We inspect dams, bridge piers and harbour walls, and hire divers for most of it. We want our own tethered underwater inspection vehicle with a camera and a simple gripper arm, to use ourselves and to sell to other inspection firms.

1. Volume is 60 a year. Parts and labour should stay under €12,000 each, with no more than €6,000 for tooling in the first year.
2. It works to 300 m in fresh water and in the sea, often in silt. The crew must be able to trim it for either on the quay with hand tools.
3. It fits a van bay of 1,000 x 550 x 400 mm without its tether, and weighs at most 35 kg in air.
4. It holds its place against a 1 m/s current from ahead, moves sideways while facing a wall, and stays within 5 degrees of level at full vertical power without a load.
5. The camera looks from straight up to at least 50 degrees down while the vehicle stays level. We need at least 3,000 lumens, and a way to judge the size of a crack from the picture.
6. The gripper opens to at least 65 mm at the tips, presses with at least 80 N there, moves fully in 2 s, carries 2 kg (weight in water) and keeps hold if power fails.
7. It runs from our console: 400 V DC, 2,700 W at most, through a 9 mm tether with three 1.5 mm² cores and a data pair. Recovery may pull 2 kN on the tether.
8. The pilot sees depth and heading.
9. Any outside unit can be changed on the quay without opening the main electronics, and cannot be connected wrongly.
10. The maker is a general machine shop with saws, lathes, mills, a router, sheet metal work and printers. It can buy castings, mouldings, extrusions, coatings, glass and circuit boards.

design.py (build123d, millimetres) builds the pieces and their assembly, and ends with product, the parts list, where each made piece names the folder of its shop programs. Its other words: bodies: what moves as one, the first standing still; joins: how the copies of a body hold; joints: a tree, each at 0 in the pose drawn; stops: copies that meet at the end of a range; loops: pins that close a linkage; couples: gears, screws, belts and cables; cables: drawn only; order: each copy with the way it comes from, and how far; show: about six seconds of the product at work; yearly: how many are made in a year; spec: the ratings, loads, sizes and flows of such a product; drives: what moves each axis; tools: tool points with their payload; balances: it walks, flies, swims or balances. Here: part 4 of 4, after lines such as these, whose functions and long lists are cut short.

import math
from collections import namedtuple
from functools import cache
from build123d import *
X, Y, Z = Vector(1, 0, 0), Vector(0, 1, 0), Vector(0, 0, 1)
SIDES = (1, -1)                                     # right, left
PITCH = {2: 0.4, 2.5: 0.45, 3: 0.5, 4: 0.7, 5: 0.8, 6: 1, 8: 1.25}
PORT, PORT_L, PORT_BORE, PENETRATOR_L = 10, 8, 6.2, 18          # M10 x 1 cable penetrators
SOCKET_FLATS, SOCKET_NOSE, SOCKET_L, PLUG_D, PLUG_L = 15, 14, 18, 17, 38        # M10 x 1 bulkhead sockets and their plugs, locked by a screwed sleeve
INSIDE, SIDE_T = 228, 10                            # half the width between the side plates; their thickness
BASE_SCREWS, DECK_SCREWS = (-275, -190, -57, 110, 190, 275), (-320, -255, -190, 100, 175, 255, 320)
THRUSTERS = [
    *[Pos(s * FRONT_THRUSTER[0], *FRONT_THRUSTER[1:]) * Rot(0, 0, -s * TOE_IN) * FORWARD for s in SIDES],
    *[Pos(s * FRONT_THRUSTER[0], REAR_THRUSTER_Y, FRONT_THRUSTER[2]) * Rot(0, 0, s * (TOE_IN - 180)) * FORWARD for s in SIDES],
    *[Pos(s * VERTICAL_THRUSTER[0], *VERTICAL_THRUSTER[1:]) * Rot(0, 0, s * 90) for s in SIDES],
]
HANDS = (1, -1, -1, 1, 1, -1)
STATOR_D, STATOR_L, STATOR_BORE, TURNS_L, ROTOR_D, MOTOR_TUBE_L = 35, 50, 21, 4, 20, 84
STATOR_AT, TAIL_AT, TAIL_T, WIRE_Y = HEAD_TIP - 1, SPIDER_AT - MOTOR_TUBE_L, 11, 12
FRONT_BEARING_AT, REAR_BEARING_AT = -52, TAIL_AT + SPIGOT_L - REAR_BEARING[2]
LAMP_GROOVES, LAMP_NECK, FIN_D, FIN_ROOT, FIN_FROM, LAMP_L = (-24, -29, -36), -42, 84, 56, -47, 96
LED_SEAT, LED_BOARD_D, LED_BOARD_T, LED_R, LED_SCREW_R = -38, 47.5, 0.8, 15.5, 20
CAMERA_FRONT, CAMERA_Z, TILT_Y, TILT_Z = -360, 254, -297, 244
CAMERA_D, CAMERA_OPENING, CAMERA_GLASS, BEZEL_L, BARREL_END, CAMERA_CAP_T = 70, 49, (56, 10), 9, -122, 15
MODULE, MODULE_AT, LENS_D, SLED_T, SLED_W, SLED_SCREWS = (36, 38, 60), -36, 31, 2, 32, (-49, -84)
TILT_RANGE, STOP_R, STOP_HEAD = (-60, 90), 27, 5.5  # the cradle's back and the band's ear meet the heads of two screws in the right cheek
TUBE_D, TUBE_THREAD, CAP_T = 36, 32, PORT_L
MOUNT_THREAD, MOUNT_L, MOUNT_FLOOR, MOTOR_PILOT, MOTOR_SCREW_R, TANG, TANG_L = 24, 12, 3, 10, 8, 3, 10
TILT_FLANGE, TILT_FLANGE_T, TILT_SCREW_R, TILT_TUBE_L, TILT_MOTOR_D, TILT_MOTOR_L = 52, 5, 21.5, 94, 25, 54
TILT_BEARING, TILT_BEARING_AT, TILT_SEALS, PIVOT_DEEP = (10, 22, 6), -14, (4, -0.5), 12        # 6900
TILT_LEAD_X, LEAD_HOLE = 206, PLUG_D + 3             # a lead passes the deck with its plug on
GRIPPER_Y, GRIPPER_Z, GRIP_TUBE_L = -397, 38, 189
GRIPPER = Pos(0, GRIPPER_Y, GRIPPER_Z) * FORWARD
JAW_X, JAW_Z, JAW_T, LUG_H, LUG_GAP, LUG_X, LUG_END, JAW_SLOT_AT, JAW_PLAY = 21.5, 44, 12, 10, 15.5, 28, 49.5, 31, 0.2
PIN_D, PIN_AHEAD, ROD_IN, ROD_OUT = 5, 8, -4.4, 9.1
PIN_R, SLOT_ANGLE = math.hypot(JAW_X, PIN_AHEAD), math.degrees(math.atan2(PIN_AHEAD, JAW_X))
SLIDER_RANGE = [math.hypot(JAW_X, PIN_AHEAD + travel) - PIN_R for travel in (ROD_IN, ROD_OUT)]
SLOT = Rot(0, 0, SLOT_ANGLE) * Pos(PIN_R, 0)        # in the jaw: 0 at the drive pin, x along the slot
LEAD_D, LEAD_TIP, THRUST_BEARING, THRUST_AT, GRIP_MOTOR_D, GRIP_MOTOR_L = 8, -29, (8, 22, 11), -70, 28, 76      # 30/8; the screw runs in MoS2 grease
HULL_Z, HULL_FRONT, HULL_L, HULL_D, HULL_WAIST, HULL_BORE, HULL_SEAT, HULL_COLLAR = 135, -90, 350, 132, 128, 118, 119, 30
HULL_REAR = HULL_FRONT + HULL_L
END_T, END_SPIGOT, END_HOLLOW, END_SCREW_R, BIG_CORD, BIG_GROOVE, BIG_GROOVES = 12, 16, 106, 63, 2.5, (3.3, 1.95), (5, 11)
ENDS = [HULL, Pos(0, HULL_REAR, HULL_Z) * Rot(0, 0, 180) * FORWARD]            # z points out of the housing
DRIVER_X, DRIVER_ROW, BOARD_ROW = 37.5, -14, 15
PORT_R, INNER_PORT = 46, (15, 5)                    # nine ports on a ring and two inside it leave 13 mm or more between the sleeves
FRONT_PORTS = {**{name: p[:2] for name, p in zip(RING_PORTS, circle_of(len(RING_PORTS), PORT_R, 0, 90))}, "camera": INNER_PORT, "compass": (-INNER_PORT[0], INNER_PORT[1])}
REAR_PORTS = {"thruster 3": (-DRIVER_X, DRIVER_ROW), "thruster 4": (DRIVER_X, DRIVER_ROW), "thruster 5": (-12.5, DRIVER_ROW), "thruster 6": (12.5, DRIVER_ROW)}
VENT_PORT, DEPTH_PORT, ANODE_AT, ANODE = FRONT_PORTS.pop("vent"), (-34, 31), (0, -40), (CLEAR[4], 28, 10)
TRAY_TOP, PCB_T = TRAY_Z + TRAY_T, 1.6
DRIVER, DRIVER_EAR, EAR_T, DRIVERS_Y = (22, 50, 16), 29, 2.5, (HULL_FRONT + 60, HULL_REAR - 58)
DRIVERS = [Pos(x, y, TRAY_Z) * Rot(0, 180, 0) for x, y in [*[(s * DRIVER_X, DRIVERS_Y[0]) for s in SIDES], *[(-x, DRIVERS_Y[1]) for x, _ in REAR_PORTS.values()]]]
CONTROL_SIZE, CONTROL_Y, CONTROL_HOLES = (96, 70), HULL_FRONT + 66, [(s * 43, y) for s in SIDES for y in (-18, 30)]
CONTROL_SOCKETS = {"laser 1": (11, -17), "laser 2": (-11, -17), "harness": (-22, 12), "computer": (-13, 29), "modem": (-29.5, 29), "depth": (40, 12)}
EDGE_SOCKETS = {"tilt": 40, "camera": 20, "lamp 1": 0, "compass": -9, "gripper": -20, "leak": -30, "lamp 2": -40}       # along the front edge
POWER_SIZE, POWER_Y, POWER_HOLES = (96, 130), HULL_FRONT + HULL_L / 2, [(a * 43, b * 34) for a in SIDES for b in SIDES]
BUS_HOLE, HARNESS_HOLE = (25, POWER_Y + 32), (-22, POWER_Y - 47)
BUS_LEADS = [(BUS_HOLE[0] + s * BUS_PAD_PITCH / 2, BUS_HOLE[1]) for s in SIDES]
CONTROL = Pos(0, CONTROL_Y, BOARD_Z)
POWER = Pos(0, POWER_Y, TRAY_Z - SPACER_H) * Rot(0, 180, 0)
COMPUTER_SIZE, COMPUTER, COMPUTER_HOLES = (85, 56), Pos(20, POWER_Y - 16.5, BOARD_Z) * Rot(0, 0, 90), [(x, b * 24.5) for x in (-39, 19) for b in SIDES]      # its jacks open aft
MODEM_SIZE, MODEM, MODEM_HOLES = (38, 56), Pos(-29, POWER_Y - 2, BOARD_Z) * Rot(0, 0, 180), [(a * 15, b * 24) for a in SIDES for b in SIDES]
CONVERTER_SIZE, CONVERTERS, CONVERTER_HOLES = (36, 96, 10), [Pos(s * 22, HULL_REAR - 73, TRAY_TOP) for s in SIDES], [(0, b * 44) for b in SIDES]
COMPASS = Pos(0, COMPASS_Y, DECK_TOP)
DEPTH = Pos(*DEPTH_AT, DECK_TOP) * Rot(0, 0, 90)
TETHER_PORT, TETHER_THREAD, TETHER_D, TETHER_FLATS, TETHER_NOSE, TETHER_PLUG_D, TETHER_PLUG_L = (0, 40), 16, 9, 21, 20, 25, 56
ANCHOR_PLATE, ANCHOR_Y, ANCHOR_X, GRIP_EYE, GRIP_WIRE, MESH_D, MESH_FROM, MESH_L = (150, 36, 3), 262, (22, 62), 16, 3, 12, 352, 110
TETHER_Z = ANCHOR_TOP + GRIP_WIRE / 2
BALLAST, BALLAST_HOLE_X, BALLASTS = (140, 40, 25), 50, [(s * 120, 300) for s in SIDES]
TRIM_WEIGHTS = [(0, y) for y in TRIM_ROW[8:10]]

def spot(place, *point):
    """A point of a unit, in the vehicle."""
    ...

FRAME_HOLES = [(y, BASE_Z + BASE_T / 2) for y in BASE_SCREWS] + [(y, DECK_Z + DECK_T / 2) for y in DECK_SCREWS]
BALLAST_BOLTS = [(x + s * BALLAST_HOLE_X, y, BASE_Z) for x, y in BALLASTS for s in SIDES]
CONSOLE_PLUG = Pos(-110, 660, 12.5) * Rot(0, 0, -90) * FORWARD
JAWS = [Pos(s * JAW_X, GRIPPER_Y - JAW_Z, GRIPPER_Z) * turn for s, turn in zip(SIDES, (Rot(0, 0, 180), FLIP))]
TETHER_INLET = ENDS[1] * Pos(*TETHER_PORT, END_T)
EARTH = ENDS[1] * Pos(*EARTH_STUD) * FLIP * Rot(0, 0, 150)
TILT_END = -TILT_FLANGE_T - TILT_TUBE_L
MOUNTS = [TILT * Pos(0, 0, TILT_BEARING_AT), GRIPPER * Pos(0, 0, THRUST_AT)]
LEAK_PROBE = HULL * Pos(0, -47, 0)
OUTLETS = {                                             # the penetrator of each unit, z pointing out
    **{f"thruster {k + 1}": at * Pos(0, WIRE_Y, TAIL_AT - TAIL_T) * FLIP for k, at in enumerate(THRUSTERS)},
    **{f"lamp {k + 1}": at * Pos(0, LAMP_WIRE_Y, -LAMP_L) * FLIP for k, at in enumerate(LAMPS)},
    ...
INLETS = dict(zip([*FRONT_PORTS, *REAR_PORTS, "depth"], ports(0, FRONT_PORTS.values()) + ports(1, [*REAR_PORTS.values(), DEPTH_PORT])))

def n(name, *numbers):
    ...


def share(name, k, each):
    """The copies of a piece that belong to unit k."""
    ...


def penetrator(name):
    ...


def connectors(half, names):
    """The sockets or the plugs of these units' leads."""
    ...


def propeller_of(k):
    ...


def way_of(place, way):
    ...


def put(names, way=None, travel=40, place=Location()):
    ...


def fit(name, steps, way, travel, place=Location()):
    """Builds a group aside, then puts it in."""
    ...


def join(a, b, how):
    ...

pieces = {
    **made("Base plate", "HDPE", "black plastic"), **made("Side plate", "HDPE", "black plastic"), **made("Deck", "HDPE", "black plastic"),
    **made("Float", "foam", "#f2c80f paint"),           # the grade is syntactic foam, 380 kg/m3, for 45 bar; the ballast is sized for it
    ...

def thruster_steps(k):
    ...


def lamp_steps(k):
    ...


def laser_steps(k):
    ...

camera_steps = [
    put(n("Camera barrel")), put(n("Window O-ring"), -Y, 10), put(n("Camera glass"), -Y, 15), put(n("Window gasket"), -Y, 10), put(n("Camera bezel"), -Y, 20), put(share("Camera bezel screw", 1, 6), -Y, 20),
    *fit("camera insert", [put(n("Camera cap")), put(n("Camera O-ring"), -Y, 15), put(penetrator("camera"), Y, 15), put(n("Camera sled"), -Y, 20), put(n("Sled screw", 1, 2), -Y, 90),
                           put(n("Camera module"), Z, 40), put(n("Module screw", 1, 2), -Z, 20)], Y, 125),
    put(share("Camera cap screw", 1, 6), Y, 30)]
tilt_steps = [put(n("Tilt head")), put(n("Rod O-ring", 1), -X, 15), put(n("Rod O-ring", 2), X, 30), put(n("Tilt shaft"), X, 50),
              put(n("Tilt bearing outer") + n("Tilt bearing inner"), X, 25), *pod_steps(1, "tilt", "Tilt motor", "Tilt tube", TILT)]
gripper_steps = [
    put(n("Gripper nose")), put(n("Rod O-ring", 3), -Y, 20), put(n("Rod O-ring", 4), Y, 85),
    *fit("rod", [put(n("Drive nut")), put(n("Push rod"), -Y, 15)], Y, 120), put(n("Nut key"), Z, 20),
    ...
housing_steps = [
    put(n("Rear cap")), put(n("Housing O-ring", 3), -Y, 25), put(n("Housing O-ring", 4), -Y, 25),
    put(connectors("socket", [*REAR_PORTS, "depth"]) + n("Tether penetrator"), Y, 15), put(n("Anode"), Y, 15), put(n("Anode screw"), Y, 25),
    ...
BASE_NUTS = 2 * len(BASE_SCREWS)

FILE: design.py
deck_steps = [
    put(n("Deck")), put(n("Frame nut", *range(BASE_NUTS + 1, 2 * len(FRAME_HOLES) + 1)), Z, 15), put(n("Frame dowel", 5, 7), X, 15), put(n("Frame dowel", 6, 8), -X, 15),
    put(share("Float post", 1, 4), Z, 20), put(share("Post washer", 1, 4), -Z, 10), put(share("Post screw", 1, 4), -Z, 30),
    put(n("Compass"), Z, 20), put(n("Compass screw", 1, 2), Z, 30), put(n("Compass washer", 1, 2), -Z, 15), put(n("Compass nut", 1, 2), -Z, 15),
    put(n("Depth sensor"), Z, 20), put(n("Depth screw", 1, 2), Z, 30), put(n("Depth washer", 1, 2), -Z, 15), put(n("Depth nut", 1, 2), -Z, 15),
    put(n("Anchor plate", 1), -Z, 10), put(share("Anchor bolt", 1, 4), -Z, 40), put(n("Anchor plate", 2), Z, 25), put(n("Tether grip"), Z, 25), put(share("Anchor washer", 1, 4), Z, 20), put(share("Anchor nut", 1, 4), Z, 20),
    *[step for k in (1, 2) for step in fit(f"saddle {k}", [put(n("Housing saddle", k)), put(share("Saddle nut", k, 4), -Y, 25)], -Z, 20)], put(share("Saddle screw", 1, 4), Z, 40),
    *fit("housing", housing_steps, -Z, 90), put(n("Housing strap", 1, 2), -Z, 80), put(share("Strap screw", 1, 4), -Z, 35),
    *[step for k in (1, 2, 3, 4) for step in fit(f"thruster {k}", thruster_steps(k), -Z, 30)],
    *[step for k in (5, 6) for step in fit(f"thruster {k}", [*thruster_steps(k), put(n("Thruster block", k - 4), Y, 20, THRUSTERS[k - 1]), put(share("Block screw", k - 4, 2), Y, 30, THRUSTERS[k - 1])], -Z, 90)],
    put(share("Hanger screw", 1, 12), Z, 25),
    *fit("tilt unit", [
        put(n("Camera cradle")), *[step for k in (1, 2) for step in fit(f"laser {k}", laser_steps(k), -Y, 100)], put(share("Aim screw", 1, 6), Y, 15),
        put(n("Idler pin"), -X, 20), *fit("idler", [put(n("Cheek", 2)), put(n("Idler bush"), X, 15)], -X, 20),
        *fit("tilt drive", [*tilt_steps, put(n("Cheek", 1), -X, 30), put(n("Tilt screw", 1, 2), X, 130), put(n("Stop screw", 1, 2), -X, 15)], X, 25), put(n("Pivot set screw", 1, 2), Y, 15),
        *fit("camera", camera_steps, Z, 50), put(n("Camera band"), Z, 40), put(n("Band screw", 1, 2), Z, 20)], Z, 60),
    put(share("Cheek screw", 1, 4), Z, 40), put(share("Cheek washer", 1, 4), -Z, 15), put(share("Cheek nut", 1, 4), -Z, 15)]
order = [
    put(n("Base plate")), put(share("Frame nut", 1, BASE_NUTS), Z, 15), put(n("Frame dowel", 1, 3), X, 15), put(n("Frame dowel", 2, 4), -X, 15),
    put(share("Ballast", 1, len(BALLASTS)) + share("Trim weight", 1, len(TRIM_WEIGHTS)), Z, 20), put(share("Ballast screw", 1, len(BALLAST_BOLTS)) + share("Trim screw", 1, 2 * len(TRIM_WEIGHTS)), -Z, 30),
    put(n("Lamp foot", 1, 2), Z, 20), *[step for k in (1, 2) for step in fit(f"lamp {k}", lamp_steps(k), Z, 30)], put(share("Lamp screw", 1, 4), -Z, 40),
    put(n("Gripper saddle"), Z, 20), *fit("gripper", gripper_steps, Z, 30), put(n("Gripper clamp"), Z, 40), put(n("Clamp bolt", 1, 2), -Z, 50), put(n("Clamp washer", 1, 2), Z, 15), put(n("Clamp nut", 1, 2), Z, 15),
    put(n("Side plate", 1), X, 30), put(n("Frame screw", *range(1, len(BASE_SCREWS) + 1)), X, 35),
    *fit("deck", deck_steps, -X, 30), put(n("Frame screw", *range(len(BASE_SCREWS) + 1, len(FRAME_HOLES) + 1)), X, 35),
    put(n("Side plate", 2), -X, 30), put(share("Frame screw", 2, len(FRAME_HOLES)), -X, 35),
    put(connectors("plug", FRONT_PORTS), -Y, 15), put(connectors("plug", [*REAR_PORTS, "depth"]) + n("Tether plug"), Y, 15),       # the housing stays shut
    put(n("Float"), Z, 100), put(share("Float disc", 1, 4), Z, 15), put(share("Float washer", 1, 4), Z, 15), put(share("Float screw", 1, 4), Z, 25), put(n("Console plug"), Z, 20)]

SIX = range(1, 7)
bodies = {
    "frame": n("Base plate"),
    **{f"propeller {k}": [c for name in ("Propeller shaft", "Thruster rotor", "Head bearing inner", "Circlip", "Tail bearing inner", "Drive pin", "Spinner", "Spinner set screw") for c in n(name, k)] + propeller_of(k) for k in SIX},
    "camera": [c for name, count in (
        ("Camera cradle", 1), ("Camera barrel", 1), ("Camera bezel", 1), ("Camera bezel screw", 6), ("Camera glass", 1), ("Window gasket", 1), ("Window O-ring", 1), ("Camera cap", 1), ("Camera O-ring", 1),
        ("Camera cap screw", 6), ("Camera sled", 1), ("Sled screw", 2), ("Camera module", 1), ("Module screw", 2), ("Camera band", 1), ("Band screw", 2), ("Laser body", 2), ("Laser ring", 2),
        ("Laser glass", 2), ("Laser O-ring", 2), ("Laser module", 2), ("Aim O-ring", 2), ("Aim screw", 6), ("Idler pin", 1), ("Pivot set screw", 2), ("Tilt shaft", 1), ("Tilt bearing inner", 1),
        ("Tilt motor shaft", 1)) for c in share(name, 1, count)] + penetrator("camera") + penetrator("laser 1") + penetrator("laser 2"),
    "grip screw": n("Lead screw") + n("Bearing nut") + n("Thrust bearing inner") + n("Grip motor shaft"),
    "grip rod": n("Push rod") + n("Drive nut") + n("Nut key") + n("Clevis") + n("Pivot screw", 3) + n("Pivot nut", 3),
    "right jaw": n("Jaw", 1), "left jaw": n("Jaw", 2), "right slider": n("Jaw slider", 1), "left slider": n("Jaw slider", 2),
}
# Every screw, set screw and ring in metal that has no lock nut or toothed washer takes a removable thread locker; it is listed as glue only on the threads that carry a drive's torque
joins = [
    *[join(n(a, k), n(b, k), how) for k in SIX for a, b, how in (
        ("Thruster stator", "Motor tube", "glue"), ("Thruster rotor", "Propeller shaft", "glue"), ("Bearing ring", "Motor head", "glue"), ("Circlip", "Propeller shaft", "snap"),
        ("Head bearing inner", "Propeller shaft", "press"), ("Tail bearing inner", "Propeller shaft", "press"),
        ("Drive pin", "Propeller shaft", "press"), ("Wave washer", "Motor tail", "press"), ("Hanger", "Motor tube", "clamp"),
        ("Inner seal", "Motor head", "press"), ("Shaft seal", "Motor head", "press"), ("Seal ring", "Motor head", "snap"))],
    *[[name, plate, "press"] for k, plate in ((1, "Base plate-1"), (2, "Deck-1")) for name in share("Frame dowel", k, 4)],
    *[join(n("Laser module", k), n("Laser body", k), "glue") for k in (1, 2)],
    join(n("Idler bush"), n("Cheek", 2), "press"), join(n("Tilt bearing inner"), n("Tilt shaft"), "press"), join(n("Nut key"), n("Drive nut"), "press"),
    join(n("Camera band"), n("Camera barrel"), "clamp"), join(n("Leak probe"), n("Front cap"), "glue"),
    join(n("Push rod"), n("Drive nut"), "glue"), join(n("Bearing nut"), n("Lead screw"), "glue"),
    join(n("Motor mount", 1), n("Tilt head"), "glue"), join(n("Motor mount", 2), n("Gripper nose"), "glue"),
    *[join(n("Edge channel", k), n("Tray"), "glue") for k in (1, 2)],
    *[join(n("Housing strap", k), n("Housing tube"), "clamp") for k in (1, 2)],
]
TURN = 360 / PITCH[LEAD_D]                              # degrees of the screw for a millimetre of the rod
JAW_RANGE = [math.degrees(math.atan2(PIN_AHEAD + travel, JAW_X)) - SLOT_ANGLE for travel in (ROD_IN, ROD_OUT)]
DRIVE_PIN = list(spot(GRIPPER, 0, 0, JAW_Z + PIN_AHEAD))


def lead(d, *corners, finish="black rubber", tilting=0):
    """A cable in straight runs, bent as widely as they allow at each corner. The first corners may tilt with the camera."""
    corners = [Vector(c) for c in corners]
    runs = [b - a for a, b in zip(corners, corners[1:])]
    ways = [run.normalized() for run in runs]
    halves = [0, *(math.tan(math.radians(a.get_angle(b)) / 2) for a, b in zip(ways, ways[1:])), 0]
    room = [run.length / max(a + b, 0.01) for run, a, b in zip(runs, halves, halves[1:])]
    points = [(0, corners[0], ways[0])]
    for k in range(1, len(runs)):
        reach = halves[k] * min(room[k - 1], room[k], 12 * d)
        points += [(k, corners[k] - ways[k - 1] * reach, ways[k - 1]), (k, corners[k] + ways[k] * reach, ways[k])]
    points.append((len(runs), corners[-1], ways[-1]))
    points = [p for p, after in zip(points, points[1:]) if (after[1] - p[1]).length > 1] + points[-1:]
    return {"d": d, "finish": finish, "through": [["camera" if k < tilting else "frame", [round(v, 2) for v in p], [round(v, 4) for v in way]] for k, p, way in points]}


def unit_lead(name, d, inside, out, between, back, **more):
    """From a unit's terminal, so far inside its penetrator, out and over the frame to its plug on the housing."""
    here, there = OUTLETS[name], INLETS[name]
    return lead(d, spot(here, 0, 0, -inside), spot(here, 0, 0, PENETRATOR_L), spot(here, 0, 0, PENETRATOR_L + out), *between, spot(there, 0, 0, PLUG_L + back), spot(there, 0, 0, PLUG_L), **more)


def pigtail(name, d, *onward):
    """The wires of a bulkhead socket; their contacts go into the board's plug once they are through the cap."""
    return lead(d, spot(INLETS[name], 0, 0, -PORT_L), *onward, finish="grey rubber")


def offset_pigtail(name, d, end):
    """A pigtail of the front cap, which crosses over to its socket ahead of the tray."""
    start, end = spot(INLETS[name], 0, 0, -PORT_L), Vector(end)
    straight = Y * min(max(math.hypot(end.X - start.X, end.Z - start.Z) / 2, 8), 16)
    return pigtail(name, d, start + straight, end - straight, end)


def hop(d, start, end, top, finish):
    """A lead inside the housing that rises from one socket and comes down on another."""
    return lead(d, start, (*start[:2], top), (*end[:2], top), end, finish=finish)


def socket(name):
    return spot(CONTROL, *CONTROL_SOCKETS[name], PCB_T)


def edge_socket(name):
    return EDGE_SOCKETS[name], CONTROL_Y - CONTROL_SIZE[1] / 2 + 1, HULL_Z + BOARD_ROW


def driver_end(k, outer, z=HULL_Z + DRIVER_ROW):
    at = DRIVERS[k - 1].position
    return at.X, at.Y + outer * math.copysign(DRIVER[1] / 2, at.Y - POWER_Y), z


def mirrored(s, *points):
    return [(s * x, y, z) for x, y, z in points]


# Supply. The console's stop button opens the 400 V contactor, and the controller's watchdog stops the thrusters when the data fail.
#   400 V DC, 4.5 A with all thruster drivers at their limit: tether, 3 x 1.5 mm2 and a data pair, to two bus converters in parallel; the third core earths the rear cap at a stud of its own; the pair goes to the modem.
#   48 V, 70 A, of which 35 A are taken at that limit: converters to the power board, 2 x 6 mm2; a 10 A blade fuse and a 15 A plug (with PWM) to each thruster driver;
#     3 x 1 mm2 on to each stator (5.5 A, the driver's limit).
#   24 V, 5 A, of which 3.1 A at peak: power board, harness (0.75 mm2, two ground cores), control board. From it: two lamps (0.55 A, each fused and switched); the tilt motor's bridge
#     (limit 0.25 A, 3 Nm; the controller lets go at 0.2 A, and so finds the upper stop at power-up, which zeroes the encoder); the grip motor's bridge
#     (limit 1.4 A, 0.55 Nm; a stroke ends at 1.2 A, 0.48 Nm, or after 2.5 s, and the rest is there to break the screw free).
#   12 V, 0.5 A, short-circuit proof, from the 24 V: camera, and the two lasers behind a fuse and a switch. Nothing inside the housing hangs on it.
#   3.3 V, 0.5 A, from the 24 V: controller, motion sensor, leak probe and, each behind a fuse, the encoder, the compass and the depth sensor.
#   5 V, 3.5 A, of which 2 A are taken: power board, harness, control board, computer and modem.
# No plug fits a socket of another kind: outside by its contacts and guide pin, on the control board by its family (24 V JST PH or Micro-Fit, 12 V ZH, 5 V XH, 3.3 V GH) and its ways.
THRUSTER_WIRES = STATOR_AT - STATOR_L - TAIL_AT + TAIL_T
TETHER_INSIDE, TETHER_OUTSIDE = spot(TETHER_INLET, 0, 0, -PORT_L), spot(TETHER_INLET, 0, 0, TETHER_PLUG_L)
CONVERTER_TOP = TRAY_TOP + CONVERTER_SIZE[2]
JACKS_AT = spot(COMPUTER, COMPUTER_SIZE[0] / 2, 18, PCB_T + 7), spot(MODEM, 0, -MODEM_SIZE[1] / 2, PCB_T + 7)       # the mouths of the two RJ45 jacks
OUTLET_Z = POWER.position.Z - PCB_T - 2.5
cables = [
    *[unit_lead(f"thruster {k}", 6, THRUSTER_WIRES, 30, mirrored(s, (165, -120, 110), (150, -172, 32), (62, -206, 32)), 46) for k, s in zip((1, 2), SIDES)],
    *[unit_lead(f"thruster {k}", 6, THRUSTER_WIRES, 28, mirrored(s, (150, 130, 130), (112, 212, 70), (80, 290, 70), (80, 343, 100)), 28) for k, s in zip((3, 4), SIDES)],
    *[unit_lead(f"thruster {k}", 6, THRUSTER_WIRES, 36, mirrored(s, (100, 140, 45), (40, 285, 45), (30, 343, 70)), 30) for k, s in zip((5, 6), SIDES)],
    unit_lead("lamp 1", 4.5, LAMP_L + LED_SEAT, 26, [(150, -205, 16), (50, -222, 16), (28, -205, 56)], 50),
    unit_lead("lamp 2", 4.5, LAMP_L + LED_SEAT, 26, [(-150, -208, 18), (-85, -232, 18), (-46, -226, 50)], 70),
    unit_lead("gripper", 5, GRIP_TUBE_L + CAP_T + THRUST_AT - MOUNT_L - GRIP_MOTOR_L, 22, [(-38, -158, 38), (-30, -200, 50)], 50),
    unit_lead("tilt", 4.5, CAP_T - TILT_END + TILT_BEARING_AT - MOUNT_L - TILT_MOTOR_L, TILT_LEAD_X - OUTLETS["tilt"].position.X - PENETRATOR_L,
              [(TILT_LEAD_X, TILT_Y, 190), (200, -232, 192), (95, -226, 176)], 50),
    unit_lead("camera", 6, MODULE_AT - MODULE[2] - BARREL_END + CAMERA_CAP_T, 22, [(0, -183, 208), (0, -232, 172), (-18, -258, 122), (-12, -300, 100), (34, -310, 84), (34, -252, 112)], 60, tilting=3),
    *[unit_lead(f"laser {k}", 3.5, PORT_L + 2, 16, mirrored(s, (66, -222, 190), (62, -268, 150), (26, -250, 150)), 70, tilting=3) for k, s in zip((1, 2), SIDES)],
    lead(4, spot(COMPASS, 0, 0, -4), spot(COMPASS, 0, 0, -30), spot(COMPASS, -INNER_PORT[0], -40, -30), spot(INLETS["compass"], 0, 0, PLUG_L + 24), spot(INLETS["compass"], 0, 0, PLUG_L)),
    lead(4, spot(DEPTH, 0, 0, -4), spot(DEPTH, 0, 0, -34), (72, 338, 178), spot(INLETS["depth"], 0, 0, PLUG_L + 35), spot(INLETS["depth"], 0, 0, PLUG_L)),
    lead(TETHER_D, TETHER_OUTSIDE, TETHER_OUTSIDE + Y * 56, (-56, 384, 140), (-48, MESH_FROM - 34, 140), (0, MESH_FROM - 34, TETHER_Z), (0, MESH_FROM, TETHER_Z), (0, MESH_FROM + MESH_L, TETHER_Z),
         (0, 500, TETHER_Z), (40, 575, 12.5), (10, CONSOLE_PLUG.position.Y, 12.5), CONSOLE_PLUG.position, finish="#e8d020 rubber"),
    *[(offset_pigtail if k < 3 else pigtail)(f"thruster {k}", 5, driver_end(k, 1)) for k in SIX],
    *[offset_pigtail(name, 4, edge_socket(name)) for name in ("lamp 1", "lamp 2", "gripper", "tilt", "camera", "compass")],
    *[pigtail(name, 2.5, spot(INLETS[name], 0, 0, -40), (socket(name).X, socket(name).Y, INLETS[name].position.Z), socket(name)) for name in ("laser 1", "laser 2")],
    *[lead(4, TETHER_INSIDE + X * 3 * s, TETHER_INSIDE + Vector(3 * s, -26, 0), spot(at, 0, 26, TETHER_INSIDE.Z - TRAY_TOP), spot(at, 0, 26, CONVERTER_SIZE[2]), finish="red rubber") for s, at in zip(SIDES, CONVERTERS)],
    lead(2.5, TETHER_INSIDE + Z * 4, TETHER_INSIDE + Vector(0, -70, 4), spot(MODEM, -4, 23, 34), spot(MODEM, -4, 23, PCB_T + 10), finish="white rubber"),
    lead(2.5, TETHER_INSIDE - Z * 4, TETHER_INSIDE + Vector(0, -14, -5), spot(EARTH, 16, 0, 14), spot(EARTH, 14, 0, 3), finish="#8fb020 rubber"),
    *[hop(5, (x, y + 45, CONVERTER_TOP), (x, y, POWER.position.Z), CONVERTER_TOP + 22, finish) for (x, y), finish in zip(BUS_LEADS, ("red rubber", "black rubber"))],
    *[hop(4, *[tuple(spot(at, 0, y, CONVERTER_SIZE[2])) for at in CONVERTERS], CONVERTER_TOP + 15, finish) for y, finish in ((-18, "red rubber"), (-10, "black rubber"))],
    hop(7, (*HARNESS_HOLE, POWER.position.Z), tuple(socket("harness")), 180, "grey rubber"),
    *[lead(5, driver_end(k, -1, OUTLET_Z), (driver_end(k, -1)[0], POWER_Y + math.copysign(POWER_SIZE[1] / 2 - 1, driver_end(k, -1)[1] - POWER_Y), OUTLET_Z), finish="red rubber") for k in SIX],
    hop(3, tuple(socket("computer")), tuple(spot(COMPUTER, -25, -24.5, PCB_T + 8.5)), 166, "grey rubber"),
    hop(4, tuple(socket("modem")), tuple(spot(MODEM, 0, 6, PCB_T + 6)), 168, "grey rubber"),
    lead(4, JACKS_AT[0], JACKS_AT[0] + Y * 36, JACKS_AT[1] + Y * 36, JACKS_AT[1], finish="blue rubber"),            # its plugs and boots take the first 20
    lead(2.5, spot(ENDS[1], *DEPTH_PORT, END_T - PORT_L), spot(ENDS[1], *DEPTH_PORT, -15), (socket("depth").X - 2, HULL_REAR - 60, 171), (socket("depth").X, socket("depth").Y, 171),
         socket("depth"), finish="grey rubber"),
    lead(1.5, spot(LEAK_PROBE, 0, 0, -4), spot(LEAK_PROBE, 0, 0, -21), Vector(edge_socket("leak")) - Y * 11, edge_socket("leak"), finish="grey rubber"),
]


def spin(*turns):
    return {f"thruster {k}": 360 * hand * count for k, hand, count in zip(SIX, HANDS, turns)}


product = {
    "name": "Observation ROV with gripper", "yearly": 60, "pieces": pieces, "bodies": bodies, "joins": joins, "order": order, "cables": cables, "balances": True,
    "joints": [
        *[{"name": f"thruster {k}", "type": "hinge", "on": "frame", "moves": f"propeller {k}", "at": list(spot(at, 0, 0, FRONT_BEARING_AT)), "axis": way_of(at, Z)} for k, at in zip(SIX, THRUSTERS)],
        {"name": "tilt", "type": "hinge", "on": "frame", "moves": "camera", "at": [0, TILT_Y, TILT_Z], "axis": [-1, 0, 0], "range": list(TILT_RANGE)},
        {"name": "grip", "type": "hinge", "on": "frame", "moves": "grip screw", "at": list(MOUNTS[1].position), "axis": [0, 1, 0], "range": [ROD_IN * TURN, ROD_OUT * TURN]},
        {"name": "rod", "type": "slide", "on": "frame", "moves": "grip rod", "at": list(GRIPPER.position), "axis": [0, -1, 0], "range": [ROD_IN, ROD_OUT]},
        *[{"name": name, "type": "hinge", "on": "frame", "moves": name, "at": list(at.position), "axis": [0, 0, s], "range": JAW_RANGE} for name, at, s in zip(("right jaw", "left jaw"), JAWS, SIDES)],
        *[{"name": side + " slider", "type": "slide", "on": side + " jaw", "moves": side + " slider", "at": DRIVE_PIN, "axis": way_of(at * SLOT, X), "range": SLIDER_RANGE} for side, at in zip(("right", "left"), JAWS)],
    ],
    "couples": [{"follows": "rod", "drive": "grip", "ratio": 1 / TURN, "between": ["Drive nut-1", "Lead screw-1"]}],
    "loops": [{"between": [name, "grip rod"], "at": DRIVE_PIN, "axis": [0, 0, 1]} for name in ("right slider", "left slider")],
    "stops": [{"joint": "rod", "at": end, "between": [copy, "Gripper nose-1"]} for end, copy in ((ROD_IN, "Clevis-1"), (ROD_OUT, "Drive nut-1"))]
    + [{"joint": "tilt", "at": end, "between": pair} for end, pair in zip(TILT_RANGE, (["Camera cradle-1", "Stop screw-1"], ["Camera band-1", "Stop screw-2"]))],
    "drives": [
        *[{"joint": f"thruster {k}", "by": n("Thruster stator", k) + n("Thruster rotor", k), "rated": 0.65, "peak": 0.65, "speed": 19200} for k in SIX],
        {"joint": "tilt", "by": ["Tilt motor-1", "Tilt motor shaft-1"], "rated": 2, "peak": 3, "speed": 48},
        {"joint": "grip", "by": ["Grip motor-1", "Grip motor shaft-1"], "rated": 0.48, "peak": 0.55, "speed": 2520},       # at the cut-off, and at the bridge's limit
    ],
    "tools": [{"on": "Jaw-1", "at": list(spot(GRIPPER, 0, 0, JAW_Z + 55)), "payload_kg": 2}],
    "show": [
        {"light": True, "seconds": 0.3},
        {"move": {**spin(0, 0, 0, 0, 3, 3), "tilt": 45}, "seconds": 1.2},
        {"move": {**spin(4, 4, -4, -4, 4, 4), "tilt": -55, "grip": ROD_OUT * TURN}, "seconds": 2.1},
        {"move": {**spin(5, 5, -5, -5, 5, 5), "grip": ROD_IN * TURN}, "seconds": 1.6},
        {"move": {**spin(2, 2, -2, -2, 1, 1), "tilt": 0}, "seconds": 1.2},
    ],
    "spec": {
        "grams": 27500,
        "size": [None, 2 * (INSIDE + SIDE_T), None], "volts": 400, "watts": 2700,
        "ip": 68,                                       # 300 m of water, 30 bar from outside
        "work": [{"drive": "grip", "by": "motor", "out": "rod", "travel": ROD_OUT - ROD_IN, "newtons": 770, "rated": 480}],      # 97 N at the tips
        "loads": [{"on": "Tether grip-1", "newtons": 2000, "way": [0, 1, 0]}],
    },
}
